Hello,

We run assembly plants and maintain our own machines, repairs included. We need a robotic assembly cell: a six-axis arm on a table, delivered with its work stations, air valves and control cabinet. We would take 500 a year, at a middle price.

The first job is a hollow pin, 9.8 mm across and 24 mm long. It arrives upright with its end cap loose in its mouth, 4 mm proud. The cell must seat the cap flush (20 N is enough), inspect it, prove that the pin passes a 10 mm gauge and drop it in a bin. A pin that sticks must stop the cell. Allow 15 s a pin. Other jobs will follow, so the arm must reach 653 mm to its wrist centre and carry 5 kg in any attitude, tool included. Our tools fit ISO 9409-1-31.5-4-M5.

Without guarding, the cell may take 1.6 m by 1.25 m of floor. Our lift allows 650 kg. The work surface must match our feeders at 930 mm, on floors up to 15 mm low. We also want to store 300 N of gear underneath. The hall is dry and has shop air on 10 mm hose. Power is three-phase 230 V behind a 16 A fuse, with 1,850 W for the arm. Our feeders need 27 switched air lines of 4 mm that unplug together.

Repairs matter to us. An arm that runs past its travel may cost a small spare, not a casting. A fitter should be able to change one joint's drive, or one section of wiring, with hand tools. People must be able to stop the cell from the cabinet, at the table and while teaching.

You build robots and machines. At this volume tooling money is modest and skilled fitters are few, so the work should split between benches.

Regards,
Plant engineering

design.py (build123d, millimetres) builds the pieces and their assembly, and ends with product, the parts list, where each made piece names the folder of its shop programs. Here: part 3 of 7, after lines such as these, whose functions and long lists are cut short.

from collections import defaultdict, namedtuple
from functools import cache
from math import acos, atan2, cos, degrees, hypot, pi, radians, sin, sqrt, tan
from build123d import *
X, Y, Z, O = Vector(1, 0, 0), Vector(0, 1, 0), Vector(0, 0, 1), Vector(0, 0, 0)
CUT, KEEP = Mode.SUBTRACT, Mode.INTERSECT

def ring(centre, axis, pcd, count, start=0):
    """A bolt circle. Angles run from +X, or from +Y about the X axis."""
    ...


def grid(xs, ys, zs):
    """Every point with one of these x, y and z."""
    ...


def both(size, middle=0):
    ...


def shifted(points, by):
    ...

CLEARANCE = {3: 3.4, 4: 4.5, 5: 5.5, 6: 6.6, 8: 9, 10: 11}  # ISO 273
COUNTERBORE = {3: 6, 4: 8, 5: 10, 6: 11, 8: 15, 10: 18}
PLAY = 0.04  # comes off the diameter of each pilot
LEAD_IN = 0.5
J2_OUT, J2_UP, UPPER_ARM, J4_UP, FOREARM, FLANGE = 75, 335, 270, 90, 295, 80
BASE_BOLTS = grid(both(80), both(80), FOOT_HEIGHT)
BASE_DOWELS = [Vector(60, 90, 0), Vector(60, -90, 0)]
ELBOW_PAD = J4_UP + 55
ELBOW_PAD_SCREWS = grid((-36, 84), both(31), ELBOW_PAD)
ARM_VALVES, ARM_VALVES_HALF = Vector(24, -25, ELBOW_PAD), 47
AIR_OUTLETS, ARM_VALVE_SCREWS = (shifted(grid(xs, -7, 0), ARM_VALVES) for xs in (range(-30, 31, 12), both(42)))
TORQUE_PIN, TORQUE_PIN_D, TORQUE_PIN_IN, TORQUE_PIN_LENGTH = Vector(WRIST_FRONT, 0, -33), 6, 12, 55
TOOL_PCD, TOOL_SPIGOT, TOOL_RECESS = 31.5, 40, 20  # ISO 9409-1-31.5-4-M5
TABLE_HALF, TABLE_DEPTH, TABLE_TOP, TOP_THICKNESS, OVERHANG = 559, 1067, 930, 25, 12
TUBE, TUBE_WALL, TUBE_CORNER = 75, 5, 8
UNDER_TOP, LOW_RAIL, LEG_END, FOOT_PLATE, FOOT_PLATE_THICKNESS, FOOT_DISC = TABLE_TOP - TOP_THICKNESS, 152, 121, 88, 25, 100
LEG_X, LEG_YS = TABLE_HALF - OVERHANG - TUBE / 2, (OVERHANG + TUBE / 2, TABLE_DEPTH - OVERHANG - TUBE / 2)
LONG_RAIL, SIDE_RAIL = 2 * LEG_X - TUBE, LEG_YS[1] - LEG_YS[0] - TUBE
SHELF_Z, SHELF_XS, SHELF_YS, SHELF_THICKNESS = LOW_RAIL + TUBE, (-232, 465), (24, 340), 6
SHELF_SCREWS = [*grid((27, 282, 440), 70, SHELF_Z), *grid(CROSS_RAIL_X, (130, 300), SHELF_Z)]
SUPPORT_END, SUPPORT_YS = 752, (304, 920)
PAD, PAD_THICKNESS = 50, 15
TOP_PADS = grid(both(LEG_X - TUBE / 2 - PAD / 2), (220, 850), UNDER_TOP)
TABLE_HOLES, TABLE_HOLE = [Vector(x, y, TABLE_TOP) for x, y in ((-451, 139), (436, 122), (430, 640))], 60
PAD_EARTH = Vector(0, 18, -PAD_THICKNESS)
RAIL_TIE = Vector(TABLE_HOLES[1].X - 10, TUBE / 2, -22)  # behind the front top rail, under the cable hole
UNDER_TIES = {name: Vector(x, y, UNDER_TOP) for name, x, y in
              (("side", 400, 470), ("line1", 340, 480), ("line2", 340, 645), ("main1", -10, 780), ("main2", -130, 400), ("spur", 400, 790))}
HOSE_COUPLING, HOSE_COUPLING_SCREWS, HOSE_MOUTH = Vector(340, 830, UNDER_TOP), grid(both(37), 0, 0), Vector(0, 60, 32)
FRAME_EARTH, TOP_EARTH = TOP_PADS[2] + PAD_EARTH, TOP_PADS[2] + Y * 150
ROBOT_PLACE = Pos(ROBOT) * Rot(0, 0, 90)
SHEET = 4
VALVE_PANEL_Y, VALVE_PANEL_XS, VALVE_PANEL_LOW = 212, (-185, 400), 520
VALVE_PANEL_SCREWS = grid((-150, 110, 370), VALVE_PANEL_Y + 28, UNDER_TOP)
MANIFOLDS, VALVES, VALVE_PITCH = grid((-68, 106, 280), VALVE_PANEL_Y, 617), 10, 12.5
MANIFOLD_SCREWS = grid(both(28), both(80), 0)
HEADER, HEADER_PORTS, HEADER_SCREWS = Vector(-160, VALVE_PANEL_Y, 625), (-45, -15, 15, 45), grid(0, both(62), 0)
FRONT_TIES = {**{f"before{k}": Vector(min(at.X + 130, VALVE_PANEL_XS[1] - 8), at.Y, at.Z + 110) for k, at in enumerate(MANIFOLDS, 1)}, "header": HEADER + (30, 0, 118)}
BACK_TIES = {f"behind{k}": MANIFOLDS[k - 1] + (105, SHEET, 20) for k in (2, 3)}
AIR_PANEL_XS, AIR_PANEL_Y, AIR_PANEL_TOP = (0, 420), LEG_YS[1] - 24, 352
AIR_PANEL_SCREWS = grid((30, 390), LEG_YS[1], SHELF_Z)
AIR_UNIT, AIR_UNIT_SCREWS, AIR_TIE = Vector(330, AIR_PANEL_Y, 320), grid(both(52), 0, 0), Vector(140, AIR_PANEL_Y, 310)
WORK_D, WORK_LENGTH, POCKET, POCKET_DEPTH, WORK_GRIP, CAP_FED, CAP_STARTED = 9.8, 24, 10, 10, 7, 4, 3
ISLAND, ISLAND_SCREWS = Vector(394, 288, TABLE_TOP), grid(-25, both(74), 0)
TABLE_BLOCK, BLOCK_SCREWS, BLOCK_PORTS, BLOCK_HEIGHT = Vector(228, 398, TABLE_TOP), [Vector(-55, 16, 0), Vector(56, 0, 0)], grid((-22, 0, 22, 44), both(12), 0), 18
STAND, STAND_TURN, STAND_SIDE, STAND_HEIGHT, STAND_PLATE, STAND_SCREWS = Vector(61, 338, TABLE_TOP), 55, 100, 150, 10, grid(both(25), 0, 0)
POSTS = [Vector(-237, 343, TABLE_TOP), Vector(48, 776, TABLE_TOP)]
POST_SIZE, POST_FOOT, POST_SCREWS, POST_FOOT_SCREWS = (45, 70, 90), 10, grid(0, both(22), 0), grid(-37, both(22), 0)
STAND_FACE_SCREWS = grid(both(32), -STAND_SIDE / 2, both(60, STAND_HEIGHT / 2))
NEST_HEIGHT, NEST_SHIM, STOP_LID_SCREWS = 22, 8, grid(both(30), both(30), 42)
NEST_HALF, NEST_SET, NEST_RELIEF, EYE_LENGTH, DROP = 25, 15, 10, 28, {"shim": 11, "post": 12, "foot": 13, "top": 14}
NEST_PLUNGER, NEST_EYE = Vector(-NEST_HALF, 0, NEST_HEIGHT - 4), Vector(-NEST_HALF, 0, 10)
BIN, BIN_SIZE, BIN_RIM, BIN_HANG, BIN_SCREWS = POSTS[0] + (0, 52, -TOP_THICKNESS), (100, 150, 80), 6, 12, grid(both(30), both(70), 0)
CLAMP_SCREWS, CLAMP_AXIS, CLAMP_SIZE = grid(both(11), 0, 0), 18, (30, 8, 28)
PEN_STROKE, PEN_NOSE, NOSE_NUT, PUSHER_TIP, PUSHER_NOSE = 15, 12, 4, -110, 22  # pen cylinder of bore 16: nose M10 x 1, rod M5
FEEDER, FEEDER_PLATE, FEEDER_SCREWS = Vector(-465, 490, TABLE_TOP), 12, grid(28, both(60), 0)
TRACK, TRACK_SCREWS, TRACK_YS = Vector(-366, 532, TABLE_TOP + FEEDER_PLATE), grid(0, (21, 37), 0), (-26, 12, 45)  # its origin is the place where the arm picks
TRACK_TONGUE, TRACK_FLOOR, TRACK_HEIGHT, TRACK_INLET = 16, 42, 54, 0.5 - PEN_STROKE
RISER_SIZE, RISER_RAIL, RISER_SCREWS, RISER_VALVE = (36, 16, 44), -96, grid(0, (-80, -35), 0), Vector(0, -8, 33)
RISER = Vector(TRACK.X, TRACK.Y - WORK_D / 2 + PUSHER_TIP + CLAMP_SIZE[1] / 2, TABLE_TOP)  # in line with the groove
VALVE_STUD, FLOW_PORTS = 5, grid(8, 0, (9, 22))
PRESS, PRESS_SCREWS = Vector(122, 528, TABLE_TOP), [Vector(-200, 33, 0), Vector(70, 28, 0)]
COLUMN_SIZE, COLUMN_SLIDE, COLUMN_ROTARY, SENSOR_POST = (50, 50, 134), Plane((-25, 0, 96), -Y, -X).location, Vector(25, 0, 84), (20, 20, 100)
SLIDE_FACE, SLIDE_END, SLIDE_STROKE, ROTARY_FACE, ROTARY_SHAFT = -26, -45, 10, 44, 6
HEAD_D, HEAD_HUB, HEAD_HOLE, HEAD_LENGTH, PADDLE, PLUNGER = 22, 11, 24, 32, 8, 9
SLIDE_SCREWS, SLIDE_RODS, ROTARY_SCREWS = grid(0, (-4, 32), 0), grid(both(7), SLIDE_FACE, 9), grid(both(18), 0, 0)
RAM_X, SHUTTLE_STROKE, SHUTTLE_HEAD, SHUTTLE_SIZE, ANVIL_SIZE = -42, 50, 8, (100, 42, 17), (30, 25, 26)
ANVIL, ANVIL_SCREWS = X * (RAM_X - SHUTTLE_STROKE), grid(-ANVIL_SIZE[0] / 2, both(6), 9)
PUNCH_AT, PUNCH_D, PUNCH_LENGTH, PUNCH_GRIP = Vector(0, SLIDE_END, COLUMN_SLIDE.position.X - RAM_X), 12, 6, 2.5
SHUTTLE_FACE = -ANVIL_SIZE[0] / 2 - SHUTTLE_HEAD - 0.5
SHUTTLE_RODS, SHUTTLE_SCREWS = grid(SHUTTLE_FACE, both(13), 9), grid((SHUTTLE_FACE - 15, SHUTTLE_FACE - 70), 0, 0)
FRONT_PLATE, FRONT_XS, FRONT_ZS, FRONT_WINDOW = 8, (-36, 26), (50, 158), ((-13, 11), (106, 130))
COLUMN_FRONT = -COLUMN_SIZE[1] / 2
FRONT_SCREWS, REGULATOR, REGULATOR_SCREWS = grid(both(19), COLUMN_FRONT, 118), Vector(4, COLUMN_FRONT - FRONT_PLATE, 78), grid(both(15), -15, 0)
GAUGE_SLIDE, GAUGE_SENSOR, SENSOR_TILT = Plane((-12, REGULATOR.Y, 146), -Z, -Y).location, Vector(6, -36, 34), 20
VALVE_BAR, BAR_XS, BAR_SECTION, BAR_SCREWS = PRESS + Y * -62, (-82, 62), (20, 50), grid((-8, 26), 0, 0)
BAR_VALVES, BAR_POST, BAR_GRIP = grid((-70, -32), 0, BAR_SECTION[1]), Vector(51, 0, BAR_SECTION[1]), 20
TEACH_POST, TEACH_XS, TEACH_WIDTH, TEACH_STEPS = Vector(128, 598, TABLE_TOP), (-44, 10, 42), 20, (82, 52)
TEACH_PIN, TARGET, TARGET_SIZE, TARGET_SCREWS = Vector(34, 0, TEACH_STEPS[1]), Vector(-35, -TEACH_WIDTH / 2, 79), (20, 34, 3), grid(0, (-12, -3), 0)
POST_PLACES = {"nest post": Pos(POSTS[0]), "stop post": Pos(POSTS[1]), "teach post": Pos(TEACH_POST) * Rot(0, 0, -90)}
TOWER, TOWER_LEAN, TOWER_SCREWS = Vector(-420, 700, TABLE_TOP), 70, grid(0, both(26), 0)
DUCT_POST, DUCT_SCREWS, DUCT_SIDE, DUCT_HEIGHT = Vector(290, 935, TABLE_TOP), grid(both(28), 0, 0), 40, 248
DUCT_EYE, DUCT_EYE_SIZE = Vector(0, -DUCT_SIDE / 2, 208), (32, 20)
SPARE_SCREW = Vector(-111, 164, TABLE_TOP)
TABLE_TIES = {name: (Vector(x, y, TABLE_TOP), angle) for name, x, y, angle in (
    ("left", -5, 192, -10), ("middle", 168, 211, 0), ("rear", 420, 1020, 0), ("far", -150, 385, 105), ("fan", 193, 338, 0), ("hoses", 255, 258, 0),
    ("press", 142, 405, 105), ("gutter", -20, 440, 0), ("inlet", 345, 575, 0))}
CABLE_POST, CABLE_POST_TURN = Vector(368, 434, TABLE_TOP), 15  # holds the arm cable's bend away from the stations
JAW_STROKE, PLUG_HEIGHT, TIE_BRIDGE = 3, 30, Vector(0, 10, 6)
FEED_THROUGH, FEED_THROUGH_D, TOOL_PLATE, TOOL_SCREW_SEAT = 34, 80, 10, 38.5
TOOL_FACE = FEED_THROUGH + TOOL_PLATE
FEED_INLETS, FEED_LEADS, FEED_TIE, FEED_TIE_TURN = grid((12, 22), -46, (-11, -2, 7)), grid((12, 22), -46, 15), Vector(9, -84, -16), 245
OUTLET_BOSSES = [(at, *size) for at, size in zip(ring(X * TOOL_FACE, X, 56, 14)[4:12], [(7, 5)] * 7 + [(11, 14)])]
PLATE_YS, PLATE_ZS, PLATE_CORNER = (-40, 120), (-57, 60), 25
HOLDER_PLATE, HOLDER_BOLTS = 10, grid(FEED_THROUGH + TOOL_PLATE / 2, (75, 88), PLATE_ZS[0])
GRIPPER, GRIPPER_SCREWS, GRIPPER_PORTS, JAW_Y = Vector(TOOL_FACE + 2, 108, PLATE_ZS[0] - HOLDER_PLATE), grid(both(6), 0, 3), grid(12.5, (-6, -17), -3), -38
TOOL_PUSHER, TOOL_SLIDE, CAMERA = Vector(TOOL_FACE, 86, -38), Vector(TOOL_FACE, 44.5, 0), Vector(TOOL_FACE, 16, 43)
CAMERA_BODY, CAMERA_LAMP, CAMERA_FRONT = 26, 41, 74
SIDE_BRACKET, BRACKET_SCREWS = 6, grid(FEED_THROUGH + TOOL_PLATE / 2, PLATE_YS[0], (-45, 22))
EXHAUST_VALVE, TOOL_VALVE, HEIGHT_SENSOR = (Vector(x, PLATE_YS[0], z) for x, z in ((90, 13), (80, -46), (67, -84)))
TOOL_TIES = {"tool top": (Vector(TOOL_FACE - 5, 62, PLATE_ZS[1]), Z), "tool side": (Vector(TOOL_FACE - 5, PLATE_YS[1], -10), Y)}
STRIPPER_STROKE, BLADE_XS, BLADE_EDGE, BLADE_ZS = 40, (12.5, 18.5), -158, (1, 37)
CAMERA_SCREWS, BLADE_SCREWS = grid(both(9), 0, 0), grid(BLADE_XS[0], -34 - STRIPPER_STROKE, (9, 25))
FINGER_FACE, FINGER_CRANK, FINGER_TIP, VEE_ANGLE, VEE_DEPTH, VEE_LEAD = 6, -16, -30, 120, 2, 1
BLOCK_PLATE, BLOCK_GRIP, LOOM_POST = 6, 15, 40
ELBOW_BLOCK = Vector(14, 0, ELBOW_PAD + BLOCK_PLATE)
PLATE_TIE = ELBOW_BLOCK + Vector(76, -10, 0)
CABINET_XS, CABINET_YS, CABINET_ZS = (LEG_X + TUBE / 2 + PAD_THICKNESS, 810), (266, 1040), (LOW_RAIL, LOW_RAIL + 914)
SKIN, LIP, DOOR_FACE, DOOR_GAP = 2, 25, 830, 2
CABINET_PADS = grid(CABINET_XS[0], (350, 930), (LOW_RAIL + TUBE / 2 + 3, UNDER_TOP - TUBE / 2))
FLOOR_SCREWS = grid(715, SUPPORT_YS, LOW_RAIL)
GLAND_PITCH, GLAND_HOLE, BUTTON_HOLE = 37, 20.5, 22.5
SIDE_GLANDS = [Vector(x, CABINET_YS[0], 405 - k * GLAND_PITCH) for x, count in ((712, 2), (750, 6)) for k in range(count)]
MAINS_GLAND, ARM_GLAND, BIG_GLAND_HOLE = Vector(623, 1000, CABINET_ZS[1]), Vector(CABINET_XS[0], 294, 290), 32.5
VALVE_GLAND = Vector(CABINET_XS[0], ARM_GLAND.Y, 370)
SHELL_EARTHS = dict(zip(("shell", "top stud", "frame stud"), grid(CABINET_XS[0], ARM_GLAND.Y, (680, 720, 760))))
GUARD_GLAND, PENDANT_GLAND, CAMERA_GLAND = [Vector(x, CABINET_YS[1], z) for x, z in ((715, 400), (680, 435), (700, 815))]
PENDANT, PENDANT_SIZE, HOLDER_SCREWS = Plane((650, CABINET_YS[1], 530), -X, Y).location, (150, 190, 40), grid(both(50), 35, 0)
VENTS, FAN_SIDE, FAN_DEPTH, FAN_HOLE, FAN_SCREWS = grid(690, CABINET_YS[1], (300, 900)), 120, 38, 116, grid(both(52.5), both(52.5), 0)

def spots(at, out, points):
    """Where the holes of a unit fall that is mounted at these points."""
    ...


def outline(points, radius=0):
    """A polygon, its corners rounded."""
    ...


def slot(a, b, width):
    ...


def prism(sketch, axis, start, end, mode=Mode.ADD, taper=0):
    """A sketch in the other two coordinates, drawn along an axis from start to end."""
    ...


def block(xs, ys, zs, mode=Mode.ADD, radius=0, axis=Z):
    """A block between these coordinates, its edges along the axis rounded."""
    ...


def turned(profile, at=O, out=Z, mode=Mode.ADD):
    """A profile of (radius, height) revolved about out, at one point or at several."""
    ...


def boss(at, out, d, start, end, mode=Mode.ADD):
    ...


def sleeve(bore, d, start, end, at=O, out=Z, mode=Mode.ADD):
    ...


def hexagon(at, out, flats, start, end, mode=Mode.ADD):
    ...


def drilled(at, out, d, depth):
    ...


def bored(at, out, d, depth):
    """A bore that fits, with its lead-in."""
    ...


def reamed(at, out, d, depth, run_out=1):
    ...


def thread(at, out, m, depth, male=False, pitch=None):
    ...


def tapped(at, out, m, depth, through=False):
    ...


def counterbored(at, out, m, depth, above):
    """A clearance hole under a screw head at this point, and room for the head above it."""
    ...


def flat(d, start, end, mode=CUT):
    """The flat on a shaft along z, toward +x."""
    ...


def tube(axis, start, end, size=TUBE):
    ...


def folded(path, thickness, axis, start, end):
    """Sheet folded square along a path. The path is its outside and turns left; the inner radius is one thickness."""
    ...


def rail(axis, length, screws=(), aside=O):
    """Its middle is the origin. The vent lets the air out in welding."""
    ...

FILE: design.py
def make_long_rail():
    with BuildPart() as p:
        add(rail(X, LONG_RAIL))
        tapped(RAIL_TIE, Y, 3, TUBE_WALL, through=True)
    return p.part


def make_front_rail():
    return rail(X, LONG_RAIL, [s.X for s in SHELF_SCREWS[:3]], Y * (SHELF_SCREWS[0].Y - LEG_YS[0]))


def make_rear_rail():
    return rail(X, LONG_RAIL, [s.X for s in AIR_PANEL_SCREWS])


def make_side_rail():
    return rail(Y, SIDE_RAIL)


def make_cross_rail():
    return rail(Y, SIDE_RAIL, [s.Y - TABLE_DEPTH / 2 for s in SHELF_SCREWS[3:]])


def make_cabinet_support():
    with BuildPart() as p:
        tube(X, LEG_X - TUBE / 2, SUPPORT_END)
        drilled(Vector(FLOOR_SCREWS[0].X, 0, TUBE / 2), Z, 10, TUBE_WALL)
    return p.part


def make_foot_plate():
    with BuildPart() as p:
        block(both(FOOT_PLATE / 2), both(FOOT_PLATE / 2), (-FOOT_PLATE_THICKNESS, 0), radius=3)
        tapped(O, Z, 20, FOOT_PLATE_THICKNESS, through=True)
    return p.part


def make_top_pad():
    with BuildPart() as p:
        block(both(PAD / 2), both(PAD / 2), (-PAD_THICKNESS, 0), radius=2)
        drilled(O, Z, 14, PAD_THICKNESS)  # takes up what the frame moves in welding
        tapped(PAD_EARTH, -Z, 4, PAD_THICKNESS, through=True)
    return p.part


def make_cabinet_pad():
    with BuildPart() as p:
        block(both(PAD / 2), both(PAD / 2), (-PAD_THICKNESS, 0), radius=2)
        tapped(O, Z, 8, PAD_THICKNESS, through=True)
    return p.part


def make_levelling_foot():
    with BuildPart() as p:
        turned([(0, 0), (FOOT_DISC / 2, 0), (FOOT_DISC / 2, 5), (20, 18), (15, 24), (10, 24), (10, 140), (0, 140)])
        hexagon(O, Z, 30, 24, 42)
        thread(Z * 140, Z, 20, 98, male=True)
    return p.part


def on_robot(points):
    return [(ROBOT_PLACE * Pos(p.X, p.Y)).position for p in points]


STAND_PLACE = Pos(STAND) * Rot(0, 0, STAND_TURN)
STAND_BOLTS = [(STAND_PLACE * Pos(s)).position for s in STAND_SCREWS]


def make_table_top():
    with BuildPart() as p:
        block(both(TABLE_HALF), (0, TABLE_DEPTH), (UNDER_TOP, TABLE_TOP), radius=8)
        drilled(TABLE_HOLES, Z, TABLE_HOLE, TOP_THICKNESS)
        drilled(STAND_BOLTS, Z, CLEARANCE[8], TOP_THICKNESS)
        tapped(on_robot(BASE_BOLTS), Z, 10, 18)
        reamed(on_robot(BASE_DOWELS), Z, 6, 8, run_out=3)
        feet = [(place * Pos(s)).position for place in POST_PLACES.values() for s in POST_FOOT_SCREWS]
        tapped([*feet, *spots(FEEDER, Z, FEEDER_SCREWS), *spots(PRESS, Z, PRESS_SCREWS), *spots(VALVE_BAR, Z, BAR_SCREWS), SPARE_SCREW], Z, 6, 12)
        small = ((ISLAND, ISLAND_SCREWS), (TABLE_BLOCK, BLOCK_SCREWS), (RISER, RISER_SCREWS), (TOWER, TOWER_SCREWS), (DUCT_POST, DUCT_SCREWS))
        tapped([s for at, points in small for s in spots(at, Z, points)], Z, 4, 10)
        tapped([at for at, _ in TABLE_TIES.values()], Z, 3, 7)
        tapped(list(UNDER_TIES.values()), -Z, 3, 7)
        tapped(CABLE_POST, Z, 4, 10)
        drilled(POSTS[0], Z, DROP["top"], TOP_THICKNESS)
        tapped(shifted(BIN_SCREWS, BIN) + shifted(HOSE_COUPLING_SCREWS, HOSE_COUPLING), -Z, 4, 10)
        tapped(TOP_PADS, -Z, 10, 18)
        tapped(VALVE_PANEL_SCREWS, -Z, 6, 12)
        tapped(TOP_EARTH, -Z, 4, 10)
    return p.part


def make_table_grommet():
    r, low = TABLE_HOLE / 2, -TOP_THICKNESS
    with BuildPart() as p:
        lip = [(r, 0), (r + 3, 0), (r + 3, 1.5), (r - 0.5, 1.5), (r - 1.5, 0.5)]
        turned(lip + [(x, low - z) for x, z in lip[::-1]])
    return p.part


def make_shelf():
    with BuildPart() as p:
        block(SHELF_XS, SHELF_YS, (SHELF_Z, SHELF_Z + SHELF_THICKNESS), radius=4)
        drilled(SHELF_SCREWS, -Z, CLEARANCE[6], SHELF_THICKNESS)
    return p.part

# ================================================================ Air


def make_valve_panel():
    with BuildPart() as p:
        folded([(VALVE_PANEL_Y + 45, UNDER_TOP), (VALVE_PANEL_Y, UNDER_TOP), (VALVE_PANEL_Y, VALVE_PANEL_LOW)], SHEET, X, *VALVE_PANEL_XS)
        drilled(VALVE_PANEL_SCREWS, Z, 7.5, SHEET)
        tapped(spots(MANIFOLDS, -Y, MANIFOLD_SCREWS) + spots(HEADER, -Y, HEADER_SCREWS), -Y, 4, SHEET, through=True)
        tapped(list(FRONT_TIES.values()) + shifted(BACK_TIES.values(), Y * -SHEET), -Y, 3, SHEET, through=True)
    return p.part


def make_air_panel():
    with BuildPart() as p:
        folded([(AIR_PANEL_Y, AIR_PANEL_TOP), (AIR_PANEL_Y, SHELF_Z), (AIR_PANEL_Y + 45, SHELF_Z)], SHEET, X, *AIR_PANEL_XS)
        drilled(AIR_PANEL_SCREWS, -Z, CLEARANCE[6], SHEET)
        tapped(spots(AIR_UNIT, -Y, AIR_UNIT_SCREWS), -Y, 4, SHEET, through=True)
        tapped(AIR_TIE, -Y, 3, SHEET, through=True)
    return p.part


VALVE_ROWS = [(k - (VALVES - 1) / 2) * VALVE_PITCH for k in range(VALVES)]
VALVE_PORTS = grid(43, VALVE_ROWS, (10, 24))


def make_manifold():
    """Sub-base and end plates; z leaves the panel, y is up."""
    stack = VALVES * VALVE_PITCH / 2
    with BuildPart() as p:
        block(both(43), both(86), (0, 8), radius=3)
        block(both(43), both(stack), (8, 34))
        for sign in (1, -1):
            block(both(43), sorted((sign * stack, sign * 75)), (8, 60), radius=3, axis=Y)
        block(both(22), (-100, -75), (14, 52), radius=3, axis=Y)
        block(both(32), (-100, -88), (14, 52), radius=3, axis=Y)
        block(both(20), (-100, -94), (29, 37), CUT)  # D-sub 25 socket
        drilled(MANIFOLD_SCREWS, -Z, CLEARANCE[4], 8)
        cover_screws = grid(both(20), both((stack + 75) / 2), 60)
        sleeve(5.5, 7, -2, 0, cover_screws, Z, CUT)
        hexagon(cover_screws, Z, 2.5, -1.5, 0, CUT)
    return p.part


def make_valve_stack():
    with BuildPart() as p:
        block(both(41), both(VALVES * VALVE_PITCH / 2), (34, 52))
        with Locations(*grid(11, VALVE_ROWS, 57)):
            Box(60, VALVE_PITCH - 1.5, 10)
        with Locations(*grid(-31, VALVE_ROWS, 55)):
            Box(20, VALVE_PITCH - 1.5, 6)
        drilled(grid((-8, 22), VALVE_ROWS, 62), Z, 4, 1.5)  # hand overrides
        drilled(grid(-31, VALVE_ROWS, 58), Z, 3, 0.5)  # lamps
        block(both(0.4, 7), both(VALVES * VALVE_PITCH / 2), (61.4, 62), CUT)  # seam between pilot and spool
    return p.part


def make_port_strip():
    with BuildPart() as p:
        block((43, 45), both(VALVES * VALVE_PITCH / 2), (3, 31))
        boss(VALVE_PORTS, X, 9, 2, 12)
    return p.part


def make_spacer_regulator():
    """It lies across two of the valves, with its gauge."""
    with BuildPart() as p:
        block((-52, 62), both(8), (62, 70), radius=2)
        turned([(0, 70), (5, 70), (5, 74), (11, 74), (11, 84), (9, 85), (0, 85)], X * 50)
    return p.part


def make_silencer():
    """On the exhaust in the lower end plate."""
    with BuildPart() as p:
        turned([(0, 0), (4, 0), (4, 26), (6.5, 29), (6.5, 58), (5, 60), (0, 60)], Vector(37.5, -75, 52), -Y)
    return p.part


def make_multipole_plug():
    """D-sub 25 hood. It stands on z = 0."""
    with BuildPart() as p:
        prism(outline([(-28, 0), (28, 0), (28, 12), (8, 42), (-8, 42), (-28, 12)], 2), Y, -8, 8)
        block(both(20), both(4.01), (-6, 0))
    return p.part


def make_air_header():
    with BuildPart() as p:
        block(both(12), both(70), (0, 21), radius=2, axis=Y)
        boss(grid(-12, HEADER_PORTS, 12), -X, 13, 0, 14)
        boss(Vector(0, 70, 12), Y, 15, 0, 18)
        drilled(HEADER_SCREWS, -Z, CLEARANCE[4], 21)
    return p.part


def make_hose_coupling():
    """The feeders round the cell plug in here; its ports shut when they are off. z leaves the table"""
    axis = Z * HOSE_MOUTH.Z
    with BuildPart() as p:
        block(both(43), both(12), (0, 4), radius=4)
        block(both(20), both(12), (4, 14))
        turned([(0, -24), (26, -24), (26, -32), (29, -32), (29, -16), (30, -15), (30, 22), (17, 50), (17, HOSE_MOUTH.Y), (0, HOSE_MOUTH.Y)], axis, Y)
        drilled([at for pcd, count in ((9, 3), (26, 9), (42, 15)) for at in ring(axis - Y * 24, Y, pcd, count)], -Y, 5, 4)
        drilled(HOSE_COUPLING_SCREWS, -Z, CLEARANCE[4], 4)
    return p.part


def valve_stud():
    boss(O, Z, 5, -VALVE_STUD, 0)
    thread(O, Z, 5, VALVE_STUD, male=True)


def make_flow_valve():
    with BuildPart() as p:
        turned([(0, 0), (8, 0), (8, 28), (6, 30), (3, 30), (3, 39), (0, 39)])
        valve_stud()
    return p.part


def make_flow_valve_knob():
    with BuildPart() as p:
        turned([(3, 34), (11, 34), (12, 35), (12, 40), (11, 41), (8, 41), (8, 37), (3, 37)])
    return p.part


def make_exhaust_valve():
    with BuildPart() as p:
        block(both(8), both(8), (0, 16), radius=3)
        turned([(0, 16), (6, 16), (6, 18), (4, 22), (0, 22)])  # silencer
        valve_stud()
    return p.part


def make_speed_controller():
    with BuildPart() as p:
        hexagon(O, Z, 8, 0, 4)
        turned([(0, 4), (5, 4), (5, 10), (3.5, 11), (3.5, 13), (5, 14), (5, 22), (0, 22)])
        valve_stud()
    return p.part


def make_regulator():
    """It sets the ram's force. z leaves the plate, y is up."""
    with BuildPart() as p:
        block(both(20), both(20), (0, 20), radius=3)
        hexagon(Vector(0, 20, 11), Y, 14, 0, 5)
        turned([(0, 5), (2.5, 5), (2.5, 26), (5, 26), (5, 32), (0, 32)], Vector(0, 20, 11), Y)
        sleeve(14, 18, 20, 24, Y * 9)  # gauge
        counterbored(shifted(REGULATOR_SCREWS, Z * 15), Z, 4, 15, 5)
    return p.part


def make_air_unit():
    """Filter-regulator and soft-start dump valve"""
    with BuildPart() as p:
        block(both(60), both(15), (0, 8), radius=3)
        block(both(42), both(20), (8, 60), radius=4)
        turned([(0, -85), (10, -85), (17, -72), (17, 20), (14, 24), (14, 55), (0, 55)], Vector(21, 0, 38), Y)
        block((-36, -6), (20, 58), (22, 52), radius=3, axis=Y)
        boss(Vector(21, 0, 60), Z, 36, 0, 14)
        drilled(AIR_UNIT_SCREWS, -Z, CLEARANCE[4], 8)
    return p.part


ISLAND_ROWS, ISLAND_LEVELS = [-54 + 10.5 * k for k in range(8)], (12, 28)


def make_valve_island():
    with BuildPart() as p:
        block(both(39), both(80), (0, 44), radius=3)
        block((-18, 39), (26, 80), (44, 60), radius=3)
        with Locations(*grid(10, ISLAND_ROWS, 54)):
            Box(56, 9.5, 20)
        drilled(grid(38, ISLAND_ROWS, 56), X, 4, 1.5)
        boss(grid(-39, ISLAND_ROWS, ISLAND_LEVELS), -X, 9, 0, 6)
        block(both(4, 8), both(20, 52), (54, 60), CUT)  # D-sub 25 socket
        counterbored(shifted(ISLAND_SCREWS, Z * 22), Z, 4, 22, 30)
        for y in (ISLAND_ROWS[0] - 6, ISLAND_ROWS[-1] + 6):  # seams of the end covers
            with BuildPart(mode=CUT):
                block(both(40), both(0.3, y), (0, 44))
                block(both(38.4), both(1, y), (0, 43.4), CUT)
        drilled([Vector(12, -80, 30), *grid(-30, -80, (9, 35))], -Y, 4.5, 3)  # tie rods
    return p.part


# ================================================================ Stations


def make_distribution_block():
    with BuildPart() as p:
        block(both(62), both(24), (0, BLOCK_HEIGHT), radius=6)
        fillet(p.faces().sort_by(Axis.Z)[-1].edges(), 2)
        boss(Vector(-48, -4, BLOCK_HEIGHT), Z, 14, 0, 22)
        drilled(shifted(BLOCK_PORTS, Z * BLOCK_HEIGHT), Z, 12, 9)
        thread(shifted(BLOCK_PORTS, Z * BLOCK_HEIGHT), Z, 12, 9, pitch=1)
        counterbored(shifted(BLOCK_SCREWS, Z * BLOCK_GRIP), Z, 4, BLOCK_GRIP, BLOCK_HEIGHT - BLOCK_GRIP)
    return p.part


def make_sensor_plug():
    with BuildPart() as p:
        turned([(0, -7), (6, -7), (6, 0), (7.5, 0), (7.5, 11), (6, 12), (7, 14), (7, 22), (4, 27), (4, PLUG_HEIGHT), (0, PLUG_HEIGHT)])
        thread(O, Z, 12, 7, male=True, pitch=1)
    return p.part


def make_block_plate():
    with BuildPart() as p:
        block((-52, 96), both(40), (ELBOW_PAD, ELBOW_BLOCK.Z), radius=3)
        drilled(ELBOW_PAD_SCREWS, -Z, CLEARANCE[4], BLOCK_PLATE)
        drilled(AIR_OUTLETS, -Z, 8.5, BLOCK_PLATE)
        drilled(ARM_VALVE_SCREWS, -Z, CLEARANCE[3], BLOCK_PLATE)
        tapped(shifted(BLOCK_SCREWS, ELBOW_BLOCK), Z, 4, BLOCK_PLATE, through=True)
        tapped(PLATE_TIE, Z, 4, BLOCK_PLATE, through=True)
    return p.part


def make_arm_valves():
    """They hang under the block plate, inside the elbow; their outlets pass through it."""
    with BuildPart() as p:
        block(both(ARM_VALVES_HALF, ARM_VALVES.X), both(12, ARM_VALVES.Y), (ELBOW_PAD - 12, ELBOW_PAD), radius=4)
        with Locations(*shifted(grid((-24, 0, 24), 0, -19), ARM_VALVES)):
            Box(15, 24, 14)
        boss(AIR_OUTLETS, Z, 8, 0, BLOCK_PLATE + 10)
        tapped(ARM_VALVE_SCREWS, Z, 3, 8)
    return p.part


def make_stand_tube():
    with BuildPart() as p:
        tube(Z, STAND_PLATE, STAND_HEIGHT - STAND_PLATE, STAND_SIDE)
        tapped(STAND_FACE_SCREWS, -Y, 4, TUBE_WALL, through=True)
    return p.part


def make_stand_plate():
    with BuildPart() as p:
        block(both(STAND_SIDE / 2), both(STAND_SIDE / 2), (0, STAND_PLATE), radius=TUBE_CORNER)
        tapped(STAND_SCREWS, -Z, 8, STAND_PLATE, through=True)
    return p.part


def make_post_foot():
    with BuildPart() as p:
        block((-50, POST_SIZE[0] / 2), both(POST_SIZE[1] / 2), (0, POST_FOOT), radius=2)
        drilled(POST_FOOT_SCREWS, -Z, CLEARANCE[6], POST_FOOT)
        drilled(O, -Z, DROP["foot"], POST_FOOT)
        counterbored(shifted(POST_SCREWS, Z * 6.5), -Z, 6, POST_FOOT, 7)
    return p.part


def make_post():
    with BuildPart() as p:
        block(both(POST_SIZE[0] / 2), both(POST_SIZE[1] / 2), (0, POST_SIZE[2]))
        drilled(O, -Z, DROP["post"], POST_SIZE[2])
        tapped(POST_SCREWS, -Z, 6, 15)
        tapped(shifted(POST_SCREWS, Z * POST_SIZE[2]), Z, 6, 15)
    return p.part


def make_nest_shim():
    with BuildPart() as p:
        block(both(POST_SIZE[0] / 2), both(POST_SIZE[1] / 2), (0, NEST_SHIM), radius=2)
        drilled(POST_SCREWS, -Z, CLEARANCE[6], NEST_SHIM)
        drilled(O, -Z, DROP["shim"], NEST_SHIM)
    return p.part


def make_nest():
    with BuildPart() as p:
        prism(outline([(-42, 0), (35, 0), (35, NEST_HEIGHT), (-30, NEST_HEIGHT), (-42, 12)]), X, *both(NEST_HALF))
        bored(Z * NEST_HEIGHT, Z, POCKET, NEST_HEIGHT)
        drilled([NEST_PLUNGER, NEST_EYE], -X, CLEARANCE[4], NEST_RELIEF)
        tapped(shifted([NEST_PLUNGER, NEST_EYE], X * NEST_RELIEF), -X, 4, NEST_HALF - NEST_RELIEF - POCKET / 2 + 0.5, through=True)
        counterbored(shifted(POST_SCREWS, Z * 10), Z, 6, 10, 15)
    return p.part


def make_nest_sensor():
    """Its lens is z = 0."""
    with BuildPart() as p:
        boss(O, Z, 4, 0, EYE_LENGTH)
        chamfer(p.edges().filter_by(GeomType.CIRCLE), 0.3)
        thread(Z * EYE_LENGTH, Z, 4, EYE_LENGTH, male=True)
    return p.part


def make_bin_holder():
    """It hangs under z = 0. The bin slides out toward -x."""
    x, y = BIN_SIZE[0] / 2 + 1, BIN_SIZE[1] / 2 + 1
    with BuildPart() as p:
        block((-x, x + 2), both(y + BIN_RIM + 2), (-BIN_HANG - 2, 0))
        block(both(x), both(y + BIN_RIM), (-BIN_HANG, -2), CUT)
        block(both(x), both(y), (-BIN_HANG - 2, -BIN_HANG), CUT)
        block(both(x - 12), both(y - 12), (-2, 0), CUT, 6)
        drilled(BIN_SCREWS, Z, CLEARANCE[4], 2)
    return p.part


def make_parts_bin():
    x, y, top = BIN_SIZE[0] / 2, BIN_SIZE[1] / 2, 3 - BIN_HANG
    with BuildPart() as p:
        block(both(x), both(y), (top - BIN_SIZE[2], top), radius=8)
        block((-x - 12, x), both(y + BIN_RIM), (-BIN_HANG, top), radius=4)
        block(both(x - 2), both(y - 2), (top - BIN_SIZE[2] + 2, top), CUT, 6)
    return p.part


def make_feeder_plate():
    x, y, _ = TRACK - FEEDER
    with BuildPart() as p:
        front, rear = y + TRACK_YS[0] - 4, y + TRACK_YS[2] + 4
        prism(outline([(-40, -76), (40, -76), (40, front), (x + 16, front), (x + 16, rear), (-40, rear)], 2), Z, 0, FEEDER_PLATE)
        drilled(FEEDER_SCREWS, -Z, CLEARANCE[6], FEEDER_PLATE)
        tapped(shifted(TRACK_SCREWS, TRACK - FEEDER), Z, 4, FEEDER_PLATE, through=True)
    return p.part


def make_feeder_riser():
    """A slotted rail, with a head that carries the pusher's cylinder and its flow valve."""
    width, length, height = RISER_SIZE
    with BuildPart() as p:
        block(both(width / 2), both(length / 2), (0, TRACK_TONGUE))
        block(both(10), (RISER_RAIL, 0), (0, TRACK_TONGUE))
        fillet([e for e in p.edges().filter_by(Axis.Z) if hypot(e.center().X, e.center().Y) < 15], 5.5)
        block(both(width / 2), both(length / 2), (TRACK_TONGUE, height))
        prism(slot((0, RISER_RAIL), (0, -22), POCKET), Z, TRACK_TONGUE - 5, TRACK_TONGUE, CUT)
        counterbored(shifted(RISER_SCREWS, Z * 5), Z, 4, 5, 8)
        tapped(shifted(CLAMP_SCREWS, Z * height), Z, 4, 9)
        tapped(RISER_VALVE, -Y, 5, VALVE_STUD + 2)
    return p.part


def make_feed_track():
    """Pins queue at the side inlet. The pusher takes the first along the groove to its closed end, and holds the others back."""
    front, step, rear = TRACK_YS
    with BuildPart() as p:
        block(both(10), (front, rear), (0, TRACK_TONGUE))
        block(both(10), (front, step), (TRACK_TONGUE, TRACK_HEIGHT))
        prism(slot((0, 0), (0, front), POCKET), Z, TRACK_FLOOR, TRACK_HEIGHT, CUT)
        block((-10, 0), both(POCKET / 2, TRACK_INLET), (TRACK_FLOOR, TRACK_HEIGHT), CUT)
        counterbored(shifted(TRACK_SCREWS, Z * 5), Z, 4, 5, TRACK_TONGUE)
    return p.part


def make_press_plate():
    with BuildPart() as p:
        block((-220, 85), both(42), (0, FEEDER_PLATE), radius=2)
        drilled(PRESS_SCREWS, -Z, CLEARANCE[6], FEEDER_PLATE)
        counterbored(grid(0, both(14), 7), -Z, 6, FEEDER_PLATE, 7)
        tapped(shifted(SHUTTLE_SCREWS, ANVIL), -Z, 4, FEEDER_PLATE, through=True)
    return p.part


SENSOR_POST_AT = Vector(-9, -13, COLUMN_SIZE[2])
SENSOR_SEAT, SENSOR_SCREWS, SENSOR_DEPTH = Vector(SENSOR_POST[0] / 2, 0, 86), grid(0, both(6), 0), 14


def make_press_column():
    with BuildPart() as p:
        block(both(COLUMN_SIZE[0] / 2), both(COLUMN_SIZE[1] / 2), (0, COLUMN_SIZE[2]))
        tapped(grid(0, both(14), 0), -Z, 6, 15)
        tapped(SENSOR_POST_AT, Z, 6, 15)
        tapped([(COLUMN_SLIDE * Pos(s)).position for s in SLIDE_SCREWS], -X, 4, 10)
        tapped(spots(COLUMN_ROTARY, X, ROTARY_SCREWS), X, 4, 10)
        tapped(FRONT_SCREWS + spots(REGULATOR + Y * FRONT_PLATE, -Y, REGULATOR_SCREWS), -Y, 4, 10)
    return p.part


def make_front_plate():
    """The window gives the fingers room at the regulator's spindle."""
    ys = (REGULATOR.Y, COLUMN_FRONT)
    with BuildPart() as p:
        block(FRONT_XS, ys, FRONT_ZS, radius=2, axis=Y)
        block(FRONT_WINDOW[0], ys, FRONT_WINDOW[1], CUT, 3.5, Y)
        drilled(FRONT_SCREWS + spots(REGULATOR + Y * FRONT_PLATE, -Y, REGULATOR_SCREWS), Y, CLEARANCE[4], FRONT_PLATE)
        tapped([(GAUGE_SLIDE * Pos(s)).position for s in SLIDE_SCREWS], -Y, 4, FRONT_PLATE, through=True)
    return p.part


def make_valve_bar():
    width, height = BAR_SECTION
    with BuildPart() as p:
        block(BAR_XS, both(width / 2), (0, height))
        counterbored(shifted(BAR_SCREWS, Z * BAR_GRIP), Z, 6, BAR_GRIP, height)
        tapped(BAR_VALVES, Z, 5, VALVE_STUD + 2)
        tapped(BAR_POST, Z, 6, 15)
    return p.part


def make_teach_block():
    (left, step, right), (high, low) = TEACH_XS, TEACH_STEPS
    with BuildPart() as p:
        prism(outline([(left, 0), (right, 0), (right, low), (step, low), (step, high), (left, high)]), Y, *both(TEACH_WIDTH / 2))
        fillet([e for e in p.edges() if (e.center() - Vector(step, 0, low)).length < 0.1], 5.5)
        counterbored([Vector(s.Y, 0, 20) for s in POST_SCREWS], Z, 6, 20, high)
        tapped(TEACH_PIN, Z, 6, 15)
        tapped(spots(TARGET, -Y, TARGET_SCREWS), -Y, 3, 7)
    return p.part


def make_teach_pin():
    with BuildPart() as p:
        boss(O, Z, WORK_D, 0, WORK_LENGTH)
        chamfer(p.edges().filter_by(GeomType.CIRCLE), 0.3)
        tapped(O, -Z, 6, 14)
    return p.part


def make_camera_target():
    width, height, thickness = TARGET_SIZE
    with BuildPart() as p:
        block(both(width / 2), both(height / 2), (0, thickness), radius=1)
        drilled(TARGET_SCREWS + grid(both(4), 10, 0), -Z, CLEARANCE[3], thickness)  # the camera is scaled on the upper two
    return p.part


def make_sensor_post():
    with BuildPart() as p:
        block(both(SENSOR_POST[0] / 2), both(SENSOR_POST[1] / 2), (0, SENSOR_POST[2]))
        tapped(O, -Z, 6, 15)
        tapped(spots(SENSOR_SEAT, X, SENSOR_SCREWS), X, 3, 8)
    return p.part


def make_stud(m, length):
    with BuildPart() as p:
        boss(O, Z, m, -length, 0)
    return p.part


def make_loom_post():
    with BuildPart() as p:
        boss(O, Z, 12, 0, LOOM_POST)
        chamfer(p.edges().filter_by(GeomType.CIRCLE), 0.3)
        tapped(O, -Z, 4, 9)
        tapped(Z * LOOM_POST, Z, 3, 7)
    return p.part


def make_photo_sensor():
    with BuildPart() as p:
        block(both(12), both(13), (0, SENSOR_DEPTH), radius=3)
        drilled(SENSOR_SCREWS, -Z, CLEARANCE[3], SENSOR_DEPTH)
    return p.part


def make_spot_sensor():
    """It is aimed about its one screw. The beam leaves the bevel of its head."""
    with BuildPart() as p:
        prism(outline([(-19, 0), (-13, -7), (6, -7), (19, -3), (19, 3), (6, 7), (-19, 7)], 1.5), Z, 0, SENSOR_DEPTH)
        counterbored(Z * 10, Z, 3, 10, SENSOR_DEPTH)
    return p.part


def make_rotary_actuator():
    with BuildPart() as p:
        block(both(24), both(22), (0, 8), radius=4)
        turned([(0, 8), (13, 8), (13, 42), (11, ROTARY_FACE), (0, ROTARY_FACE)])
        block(both(9), both(21), (8, 38), radius=3)
        turned([(0, 14), (10, 14), (10, 34), (ROTARY_SHAFT / 2 + 0.02, 34), (ROTARY_SHAFT / 2 + 0.02, ROTARY_FACE), (0, ROTARY_FACE)], mode=CUT)
        drilled(ROTARY_SCREWS, -Z, CLEARANCE[4], 8)
    return p.part


def make_rotary_shaft():
    with BuildPart() as p:
        boss(O, Z, 19.9, 14.1, 33.9)
        boss(O, Z, ROTARY_SHAFT - 0.02, 33.9, ROTARY_FACE + 10)
        flat(ROTARY_SHAFT, ROTARY_FACE + 1, ROTARY_FACE + 10)
    return p.part


def make_turnover_head():
    """The pin stands out of both sides of its paddle, held by a ball plunger."""
    with BuildPart() as p:
        boss(O, Z, HEAD_D, 0, HEAD_LENGTH)
        chamfer(p.edges().filter_by(GeomType.CIRCLE), 0.3)
        drilled(O, -Z, ROTARY_SHAFT, HEAD_HUB - 1)
        for way in (1, -1):
            block(both(HEAD_D), sorted((way * PADDLE / 2, way * HEAD_D)), (HEAD_HUB, HEAD_LENGTH), CUT)
            bored(Vector(0, way * PADDLE / 2, HEAD_HOLE), Y * way, POCKET, PADDLE)
        tapped(Vector(HEAD_D / 2, 0, HEAD_HUB / 2), X, 3, 8.5, through=True)
        tapped(Vector(HEAD_D / 2, 0, HEAD_HOLE), X, 4, 6.5, through=True)
    return p.part


def make_ball_plunger():
    """Its ball is drawn in one with its body"""
    with BuildPart() as p:
        turned([(0, -0.8), (0.6, -0.65), (1.15, 0), (1.6, 0), (2, 0.4), (2, PLUNGER), (0, PLUNGER)])
        hexagon(O, Z, 2, PLUNGER - 1.6, PLUNGER, CUT)
        thread(Z * PLUNGER, Z, 4, PLUNGER, male=True)
    return p.part


def make_press_anvil():
    length, width, height = ANVIL_SIZE
    with BuildPart() as p:
        block(both(length / 2), both(width / 2), (0, height))
        bored(Z * height, Z, POCKET, POCKET_DEPTH)
        counterbored(shifted(ANVIL_SCREWS, X * 23), X, 4, 23, length - 23)
    return p.part


def make_press_punch():
    """Its ring bears on the cap's rim, and comes down on the pin's end when the cap is flush."""
    r, bore, head = PUNCH_D / 2, CLEARANCE[3] / 2, COUNTERBORE[3] / 2
    with BuildPart() as p:
        turned([(bore, 0), (r, 0), (r, PUNCH_LENGTH - LEAD_IN), (r - LEAD_IN, PUNCH_LENGTH), (head, PUNCH_LENGTH), (head, PUNCH_GRIP), (bore, PUNCH_GRIP)])
    return p.part


def make_shuttle():
    """Its origin is the anvil's, in the place where that is loaded."""
    length, width, height = SHUTTLE_SIZE
    with BuildPart() as p:
        block((SHUTTLE_FACE - length, SHUTTLE_FACE), both(width / 2), (0, height), radius=2, axis=X)
        turned([(0, 0), (3.03, 0), (3.03, 25), (5, 25), (5, 31 + SHUTTLE_STROKE), (0, 31 + SHUTTLE_STROKE)], SHUTTLE_RODS, -X, CUT)
        counterbored(shifted(SHUTTLE_SCREWS, Z * 12), Z, 4, 12, 5)
    return p.part


def make_shuttle_head():
    """Drawn in."""
    with BuildPart() as p:
        block((SHUTTLE_FACE + 0.5, SHUTTLE_FACE + 0.5 + SHUTTLE_HEAD), both(SHUTTLE_SIZE[1] / 2 - 1), (1, SHUTTLE_SIZE[2]), radius=2, axis=X)
        turned([(0, -1), (3, -1), (3, 25 + SHUTTLE_STROKE), (4.97, 25 + SHUTTLE_STROKE), (4.97, 31 + SHUTTLE_STROKE), (0, 31 + SHUTTLE_STROKE)], SHUTTLE_RODS, -X)
        tapped(ANVIL_SCREWS, X, 4, SHUTTLE_HEAD, through=True)
    return p.part


def slide_guide(stroke):
    return min(30, 64 - stroke)


def make_slide_table(stroke):
    """Its head runs out toward -y."""
    guide = slide_guide(stroke)
    with BuildPart() as p:
        block(both(12), (SLIDE_FACE, 45), (0, 34), radius=2, axis=Y)
        for x in both(12):
            block(both(1.5, x), (SLIDE_FACE, 45), (15, 19), CUT)  # switch grooves
        turned([(0, 0), (2.03, 0), (2.03, guide), (4, guide), (4, guide + 4 + stroke), (0, guide + 4 + stroke)], SLIDE_RODS, Y, CUT)
        counterbored(shifted(SLIDE_SCREWS, Z * 22), Z, 4, 22, 15)
    return p.part


def slide_head(stroke, out, flank=12):
    """Head, rods and pistons, run out so far."""
    piston = slide_guide(stroke) + stroke - out
    block((-12, flank), (SLIDE_END - out, SLIDE_FACE - 0.5 - out), (0.5, 34), radius=2, axis=Y)
    turned([(0, -1 - out), (2, -1 - out), (2, piston), (3.97, piston), (3.97, piston + 4), (0, piston + 4)], SLIDE_RODS, Y)


def make_slide_head():
    """Drawn in."""
    with BuildPart() as p:
        slide_head(SLIDE_STROKE, 0)
        tapped(PUNCH_AT, -Y, 3, 8)
        tapped(GAUGE_SENSOR, Z, 3, 8)
    return p.part


def make_stripper_head():
    """Run out."""
    with BuildPart() as p:
        slide_head(STRIPPER_STROKE, STRIPPER_STROKE, BLADE_XS[0])
        tapped(BLADE_SCREWS, X, 4, 8)
    return p.part


def make_cylinder_mount():
    width, thickness, height = CLAMP_SIZE
    with BuildPart() as p:
        block(both(width / 2), both(thickness / 2), (0, height))
        drilled(CLAMP_SCREWS, -Z, CLEARANCE[4], height)
        drilled(Vector(0, thickness / 2, CLAMP_AXIS), Y, 10.2, thickness)
    return p.part


def make_pen_cylinder():
    """Its nose passes through the mount and takes a nut, so the ports can be turned any way. The rod leaves toward -z."""
    with BuildPart() as p:
        turned([(2.53, -PEN_NOSE), (5, -PEN_NOSE), (5, 0), (9, 0), (9, 14), (8.6, 14), (8.6, 56), (9, 56), (9, 68), (0, 68), (0, 45 + PEN_STROKE), (8, 45 + PEN_STROKE),
                (8, 40), (2.53, 40)])
        turned([(0, 68), (5, 68), (5, 79), (2.5, 82), (1.5, 87), (0, 87)])  # rear port, with the cushion's needle
        thread(O, Z, 10, PEN_NOSE, male=True, pitch=1)
    return p.part


def make_switch_band():
    with BuildPart() as p:
        sleeve(17.2, 21, 24, 32)
        block((-16, -9.5), both(3), (17, 43), radius=1)
    return p.part


def make_piston_rod():
    with BuildPart() as p:
        turned([(0, -42), (2.5, -42), (2.5, 40), (7.97, 40), (7.97, 45), (0, 45)])
        thread(Z * -34, Z, 5, 8, male=True)
    return p.part


def make_pusher():
    with BuildPart() as p:
        turned([(0, PUSHER_TIP), (3.5, PUSHER_TIP), (4, PUSHER_TIP + 0.5), (4, PUSHER_TIP + PUSHER_NOSE), (7, PUSHER_TIP + PUSHER_NOSE + 3), (7, -34.5), (6.5, -34), (0, -34)])
        tapped(Z * -34, Z, 5, 10)
    return p.part


def make_tower_foot():
    """Folding foot and pole of the signal tower, laid down."""
    lean = Vector(sin(radians(TOWER_LEAN)), 0, cos(radians(TOWER_LEAN)))
    with BuildPart() as p:
        boss(O, Z, 70, 0, 5)
        block(both(16), both(16), (5, 44), radius=6, axis=Y)
        turned([(0, 0), (10, 0), (10, 220), (27, 230), (27, 300), (0, 300)], Z * 28, lean)
        drilled(TOWER_SCREWS, -Z, CLEARANCE[4], 5)
    return p.part


def make_tower_lamp():
    with BuildPart() as p:
        boss(O, Z, 54, 0, 40)
        chamfer(p.edges().filter_by(GeomType.CIRCLE), 1.5)
    return p.part


def make_stop_box():
    with BuildPart() as p:
        block(both(36), both(36), (0, 42), radius=6)
        block(both(33), both(33), (4, 42), CUT, 24)
        drilled(POST_SCREWS, -Z, CLEARANCE[6], 4)
        tapped(STOP_LID_SCREWS, Z, 3, 10)
        boss(Vector(0, 36, 22), Y, 18, 0, 16)
    return p.part


def make_stop_box_lid():
    with BuildPart() as p:
        block(both(36), both(36), (42, 62), radius=6)
        fillet(p.faces().sort_by(Axis.Z)[-1].edges(), 2)
        block(both(33), both(33), (42, 60), CUT, 24)
        drilled(Z * 62, Z, BUTTON_HOLE, 2)
        counterbored(shifted(STOP_LID_SCREWS, Z * 12), Z, 3, 12, 8)
    return p.part


def duct_eye(grow):
    width, height = DUCT_EYE_SIZE
    return slot(*((x, DUCT_EYE.Z) for x in both((width - height) / 2)), height + 2 * grow)


def make_duct_post():
    half = DUCT_SIDE / 2
    with BuildPart() as p:
        block(both(36), both(half), (0, 5), radius=3)
        block(both(half), both(half), (5, DUCT_HEIGHT), radius=2)
        block(both(half - 2), both(half - 2), (5, DUCT_HEIGHT - 2), CUT)
        with Locations(*grid(half - 1, 0, range(25, DUCT_HEIGHT - 10, 14))):
            Box(4, 24, 5, mode=CUT)
        prism(duct_eye(0), Y, -half, 2 - half, CUT)
        drilled(DUCT_SCREWS, -Z, CLEARANCE[4], 5)
    return p.part


def make_duct_ring():
    """The grommet in the duct's face."""
    with BuildPart() as p:
        prism(duct_eye(4), Y, DUCT_EYE.Y - 6, DUCT_EYE.Y)
        fillet(p.faces().sort_by(Axis.Y)[0].edges(), 3)
        prism(duct_eye(0), Y, DUCT_EYE.Y, DUCT_EYE.Y + 2)
        prism(duct_eye(-4), Y, DUCT_EYE.Y - 6, DUCT_EYE.Y + 1, CUT)  # leaves the skin that a cable is pushed through
    return p.part


def make_tie_mount():
    """The bundle lies along x on its bridge."""
    with BuildPart() as p:
        block(both(5), (-4, TIE_BRIDGE.Y + 4), (0, 1.5), radius=2)
        block(both(5), both(2, TIE_BRIDGE.Y), (1.5, TIE_BRIDGE.Z))
        block(both(3.5), both(2, TIE_BRIDGE.Y), (1.5, TIE_BRIDGE.Z - 1.5), CUT)
        drilled(O, -Z, CLEARANCE[3], 1.5)
    return p.part


# ================================================================ Tool


def feed_through_waist(play):
    """Between rotor and stator, as radius and height."""
    return [(25 + play, 8 - play), (28 + play, 8 - play), (28 + play, 18 + play), (25 + play, 18 + play), (25 + play, 26 - play), (35 + play, 26 - play)]


def make_feed_through_rotor():
    """ISO 9409-1-31.5-4-M5 on both faces. Its air ways, seals and slip rings are left out"""
    pilot = (TOOL_RECESS - PLAY) / 2
    with BuildPart() as p:
        turned([(0, -3), (pilot, -3), (pilot, 0), (25, 0), *feed_through_waist(0), (35, FEED_THROUGH), (0, FEED_THROUGH)], O, X)
        boss(Z * TOOL_PCD / 2, -X, 5 - PLAY, 0, 5)
        for at, d, proud in OUTLET_BOSSES:
            boss(at, X, d, -TOOL_PLATE, proud)
        drilled(X * FEED_THROUGH, X, TOOL_RECESS, 4)
        drilled(Vector(FEED_THROUGH, 0, TOOL_PCD / 2), X, 5, 7)
        drilled(ring(X * FEED_THROUGH, X, TOOL_PCD, 4, 45), X, CLEARANCE[5], FEED_THROUGH)
    return p.part


def make_feed_through_stator():
    """The wrist's torque pin stands in its slot. A tongue beside its ports takes the loom's pull."""
    r, front = FEED_THROUGH_D / 2, FEED_THROUGH - 2
    with BuildPart() as p:
        turned([(25 + PLAY, 1), *feed_through_waist(PLAY), (35 + PLAY, front), (r, front), (r, 4), (r - 3, 1)], O, X)
        block((5, 28), (FEED_INLETS[0].Y, -35.5), (FEED_TIE.Z - 6, 20), radius=2, axis=Y)
        block((4, 25), (FEED_TIE.Y - 13, -33), (FEED_TIE.Z - 6, FEED_TIE.Z), radius=3)
        block((0, TORQUE_PIN.X - TORQUE_PIN_IN + TORQUE_PIN_LENGTH - FLANGE + 1), both((TORQUE_PIN_D + PLAY) / 2), (-r, TORQUE_PIN.Z + 3.5), CUT)
        tapped(FEED_TIE, Z, 3, 6, through=True)
    return p.part

def make_tool_plate():
    (left, right), (low, high) = PLATE_YS, PLATE_ZS
    with BuildPart() as p:
        prism(outline([(left, low), (right, low), (right, high - PLATE_CORNER), (right - PLATE_CORNER, high), (left + PLATE_CORNER, high), (left, high - PLATE_CORNER)], 3),
              X, FEED_THROUGH, TOOL_FACE)
        boss(X * FEED_THROUGH, -X, TOOL_RECESS - PLAY, 0, 3)
        counterbored(ring(X * TOOL_SCREW_SEAT, X, TOOL_PCD, 4, 45), X, 5, TOOL_SCREW_SEAT - FEED_THROUGH, TOOL_PLATE)
        reamed(Vector(FEED_THROUGH, 0, TOOL_PCD / 2), -X, 5, 6)
        for at, d, _ in OUTLET_BOSSES:
            drilled(at, X, d + 1, TOOL_PLATE)
        tapped(spots(TOOL_PUSHER, X, CLAMP_SCREWS) + spots(TOOL_SLIDE, X, SLIDE_SCREWS), X, 4, TOOL_PLATE, through=True)
        counterbored(spots(CAMERA - X * 6, X, CAMERA_SCREWS), -X, 3, 6, TOOL_PLATE)
        tapped(HOLDER_BOLTS, -Z, 4, 11)
        tapped(BRACKET_SCREWS, -Y, 4, 11)
        for at, out in TOOL_TIES.values():
            tapped(at, out, 3, 7)
    return p.part


def make_gripper_holder():
    with BuildPart() as p:
        block((FEED_THROUGH, TOOL_FACE + 10), (HOLDER_BOLTS[0].Y - 6, PLATE_YS[1]), (GRIPPER.Z, PLATE_ZS[0]), radius=2)
        drilled(HOLDER_BOLTS, Z, CLEARANCE[4], HOLDER_PLATE)
        drilled(spots(GRIPPER, X, GRIPPER_SCREWS), -Z, CLEARANCE[4], HOLDER_PLATE)
    return p.part


def make_side_bracket():
    """It carries the stripper's two valves and the height sensor."""
    front, top, low, (back, ahead), tail = EXHAUST_VALVE.X + 10, EXHAUST_VALVE.Z + 15, PLATE_ZS[0], both(15, HEIGHT_SENSOR.X), HEIGHT_SENSOR.Z - 14
    with BuildPart() as p:
        prism(outline([(FEED_THROUGH, top), (front, top), (front, low), (ahead, low + ahead - front), (ahead, tail), (back, tail), (back, low), (FEED_THROUGH, low)], 3),
              Y, PLATE_YS[0] - SIDE_BRACKET, PLATE_YS[0])
        drilled(BRACKET_SCREWS, Y, CLEARANCE[4], SIDE_BRACKET)
        drilled(grid(64, PLATE_YS[0], (-24, -6, 12)), Y, 12, SIDE_BRACKET)  # they save weight
        tapped([EXHAUST_VALVE, TOOL_VALVE], Y, 5, SIDE_BRACKET, through=True)
        tapped(spots(HEIGHT_SENSOR, Y, SENSOR_SCREWS), Y, 3, SIDE_BRACKET, through=True)
    return p.part


def make_gripper_body():
    """It hangs from y = 0, and its jaws slide along x."""
    with BuildPart() as p:
        turned([(0, 0), (12, 0), (12, -22), (10.5, -23), (10.5, -25), (12, -26), (12, JAW_Y + 8), (0, JAW_Y + 8)], O, Y)
        block(both(15), (JAW_Y, JAW_Y + 8), both(9), radius=3, axis=Y)
        for sign in (1, -1):
            xs = sorted((sign * 1, sign * (10 + JAW_STROKE)))
            block(xs, (JAW_Y + 2, JAW_Y + 6), both(6), CUT)
            block(xs, (JAW_Y, JAW_Y + 2), both(4), CUT)
        boss(GRIPPER_PORTS, X, 9, -5, 0)
        tapped(GRIPPER_PORTS, X, 5, VALVE_STUD)
        tapped(GRIPPER_SCREWS, Y, 4, 7)
    return p.part


def make_gripper_jaw():
    """Open. The origin lies between the jaws, on the guide's face."""
    xs = (1 + JAW_STROKE, 10 + JAW_STROKE)
    with BuildPart() as p:
        block(xs, (2.03, 5.97), both(5.97))
        block(xs, (-1, 2.03), both(3.97))
        block((xs[0], xs[0] + 5), (-14, -1), both(3.97))
        tapped(grid(xs[0] + 5, (-4.5, -10.5), 0), X, 3, 5, through=True)
    return p.part


def make_finger():
    """Its vee centres the pin, and widens at the tip."""
    back, apex, flare = 6 + JAW_STROKE, FINGER_FACE + VEE_DEPTH, tan(radians(VEE_ANGLE / 2))
    with BuildPart() as p:
        prism(outline([(back, -1.5), (back + 3.5, -1.5), (back + 3.5, -20), (back + 1.5, FINGER_TIP), (FINGER_FACE, FINGER_TIP), (FINGER_FACE, FINGER_CRANK),
                       (back, FINGER_CRANK)]), Z, -4, 4)
        fillet([e for e in p.edges().filter_by(Axis.Z) if (e.center() - Vector(back, FINGER_CRANK)).length < 0.1], 1.6)
        prism(outline([(apex, 0), (apex - 3, 3 * flare), (apex - 3, -3 * flare)]), Y, FINGER_TIP, FINGER_CRANK + 2, CUT)
        turned([(0, 0), (4 * flare, 4), (0, 4)], Vector(apex + VEE_LEAD, FINGER_TIP - 0.5, 0), -X, CUT)
        drilled(grid(back + 3.5, (-4.5, -10.5), 0), X, CLEARANCE[3], 3.5)
    return p.part


def make_stripper_plate():
    with BuildPart() as p:
        block(BLADE_XS, (BLADE_EDGE, SLIDE_FACE - 0.5), BLADE_ZS, radius=2, axis=X)
        drilled([*BLADE_SCREWS, *grid(BLADE_XS[0], (-95, -115, -140), 28), Vector(BLADE_XS[0], -125, 10)], -X, CLEARANCE[4], 6)
    return p.part


def make_camera():
    """With its telecentric lens, the focus clamp, and the stem and dimming knob of its coaxial lamp."""
    lamp = Z * CAMERA_LAMP
    with BuildPart() as p:
        block(both(14.5), both(14.5), (0, CAMERA_BODY), radius=2)
        turned([(0, CAMERA_BODY), (11, CAMERA_BODY), (11, 28), (16, 28), (16, 54), (13, 56), (13, 64), (14, 64), (14, CAMERA_FRONT), (0, CAMERA_FRONT)])
        turned([(0, 10), (6.5, 10), (6.5, 44), (10, 50), (10, 60), (8, 62), (0, 62)], lamp, Y)
        boss(lamp + Y * 57, Z, 4, 0, 22)
        turned([(0, 12), (2, 12), (2, 16), (4.5, 16), (4.5, 20), (0, 20)], Z * (CAMERA_FRONT - 5), Y)
        tapped(CAMERA_SCREWS, -Z, 3, 7)
        drilled(Z * CAMERA_FRONT, Z, 22, 5)
        thread(Z * CAMERA_FRONT, Z, 22, 5, pitch=0.5)
    return p.part


def make_lamp_housing():
    """Round the lamp's stem, with the rod that trims the beam."""
    rod = CAMERA_LAMP - 23
    with BuildPart() as p:
        turned([(0, 18), (11, 18), (12, 19), (12, 33), (9, 37), (0, 37)], Z * CAMERA_LAMP, Y)
        block(both(4), (20, 26), (rod - 4, CAMERA_LAMP))
        turned([(0, 14.5), (3, 14.5), (3, 56), (4, 56), (4, 62), (0, 62)], Z * rod, Y)
        boss(Z * CAMERA_LAMP, Y, 13, 0, 40, CUT)
    return p.part


def make_lens_hood():
    with BuildPart() as p:
        turned([(0, -4), (11, -4), (11, 0), (13, 0), (13, 12), (11, 12), (10, 7), (0, 7)], Z * CAMERA_FRONT)
        thread(Z * CAMERA_FRONT, Z, 22, 4, male=True, pitch=0.5)
    return p.part


# ================================================================ Cabinet


def make_cabinet_shell():
    (back, front), (near, far) = CABINET_XS, CABINET_YS
    with BuildPart() as p:
        folded([(front, far - LIP), (front, far), (back, far), (back, near), (front, near), (front, near + LIP)], SKIN, Z, CABINET_ZS[0] + SKIN, CABINET_ZS[1] - SKIN)
        drilled(SIDE_GLANDS, -Y, GLAND_HOLE, SKIN)
        drilled(ARM_GLAND, -X, BIG_GLAND_HOLE, SKIN)
        drilled(VALVE_GLAND, -X, GLAND_HOLE, SKIN)
        drilled([GUARD_GLAND, PENDANT_GLAND], Y, GLAND_HOLE, SKIN)
        drilled(CAMERA_GLAND, Y, 12.5, SKIN)
        drilled([(PENDANT * Pos(s)).position for s in HOLDER_SCREWS], Y, CLEARANCE[4], SKIN)
        drilled(list(SHELL_EARTHS.values()), -X, CLEARANCE[4], SKIN)
        drilled(VENTS, Y, FAN_HOLE, SKIN)
        drilled(spots(VENTS, Y, FAN_SCREWS), Y, CLEARANCE[4], SKIN)
        drilled(CABINET_PADS, -X, 10, SKIN)
    return p.part


def cabinet_end(z, way, holes, d):
    """Roof or floor: way is 1 where its lip points up."""
    (back, front), (near, far) = CABINET_XS, CABINET_YS
    with BuildPart() as p:
        block(CABINET_XS, CABINET_YS, (z, z + way * SKIN), radius=2 * SKIN)
        block((front - 3 * SKIN, front), (near + LIP - 1.5, far - LIP + 1.5), both(5, z), CUT)
        folded([(front - 20, z), (front, z), (front, z + way * LIP)][::way], SKIN, Y, near + LIP + 0.5, far - LIP - 0.5)
        drilled(holes, Z * -way, d, SKIN)
    return p.part
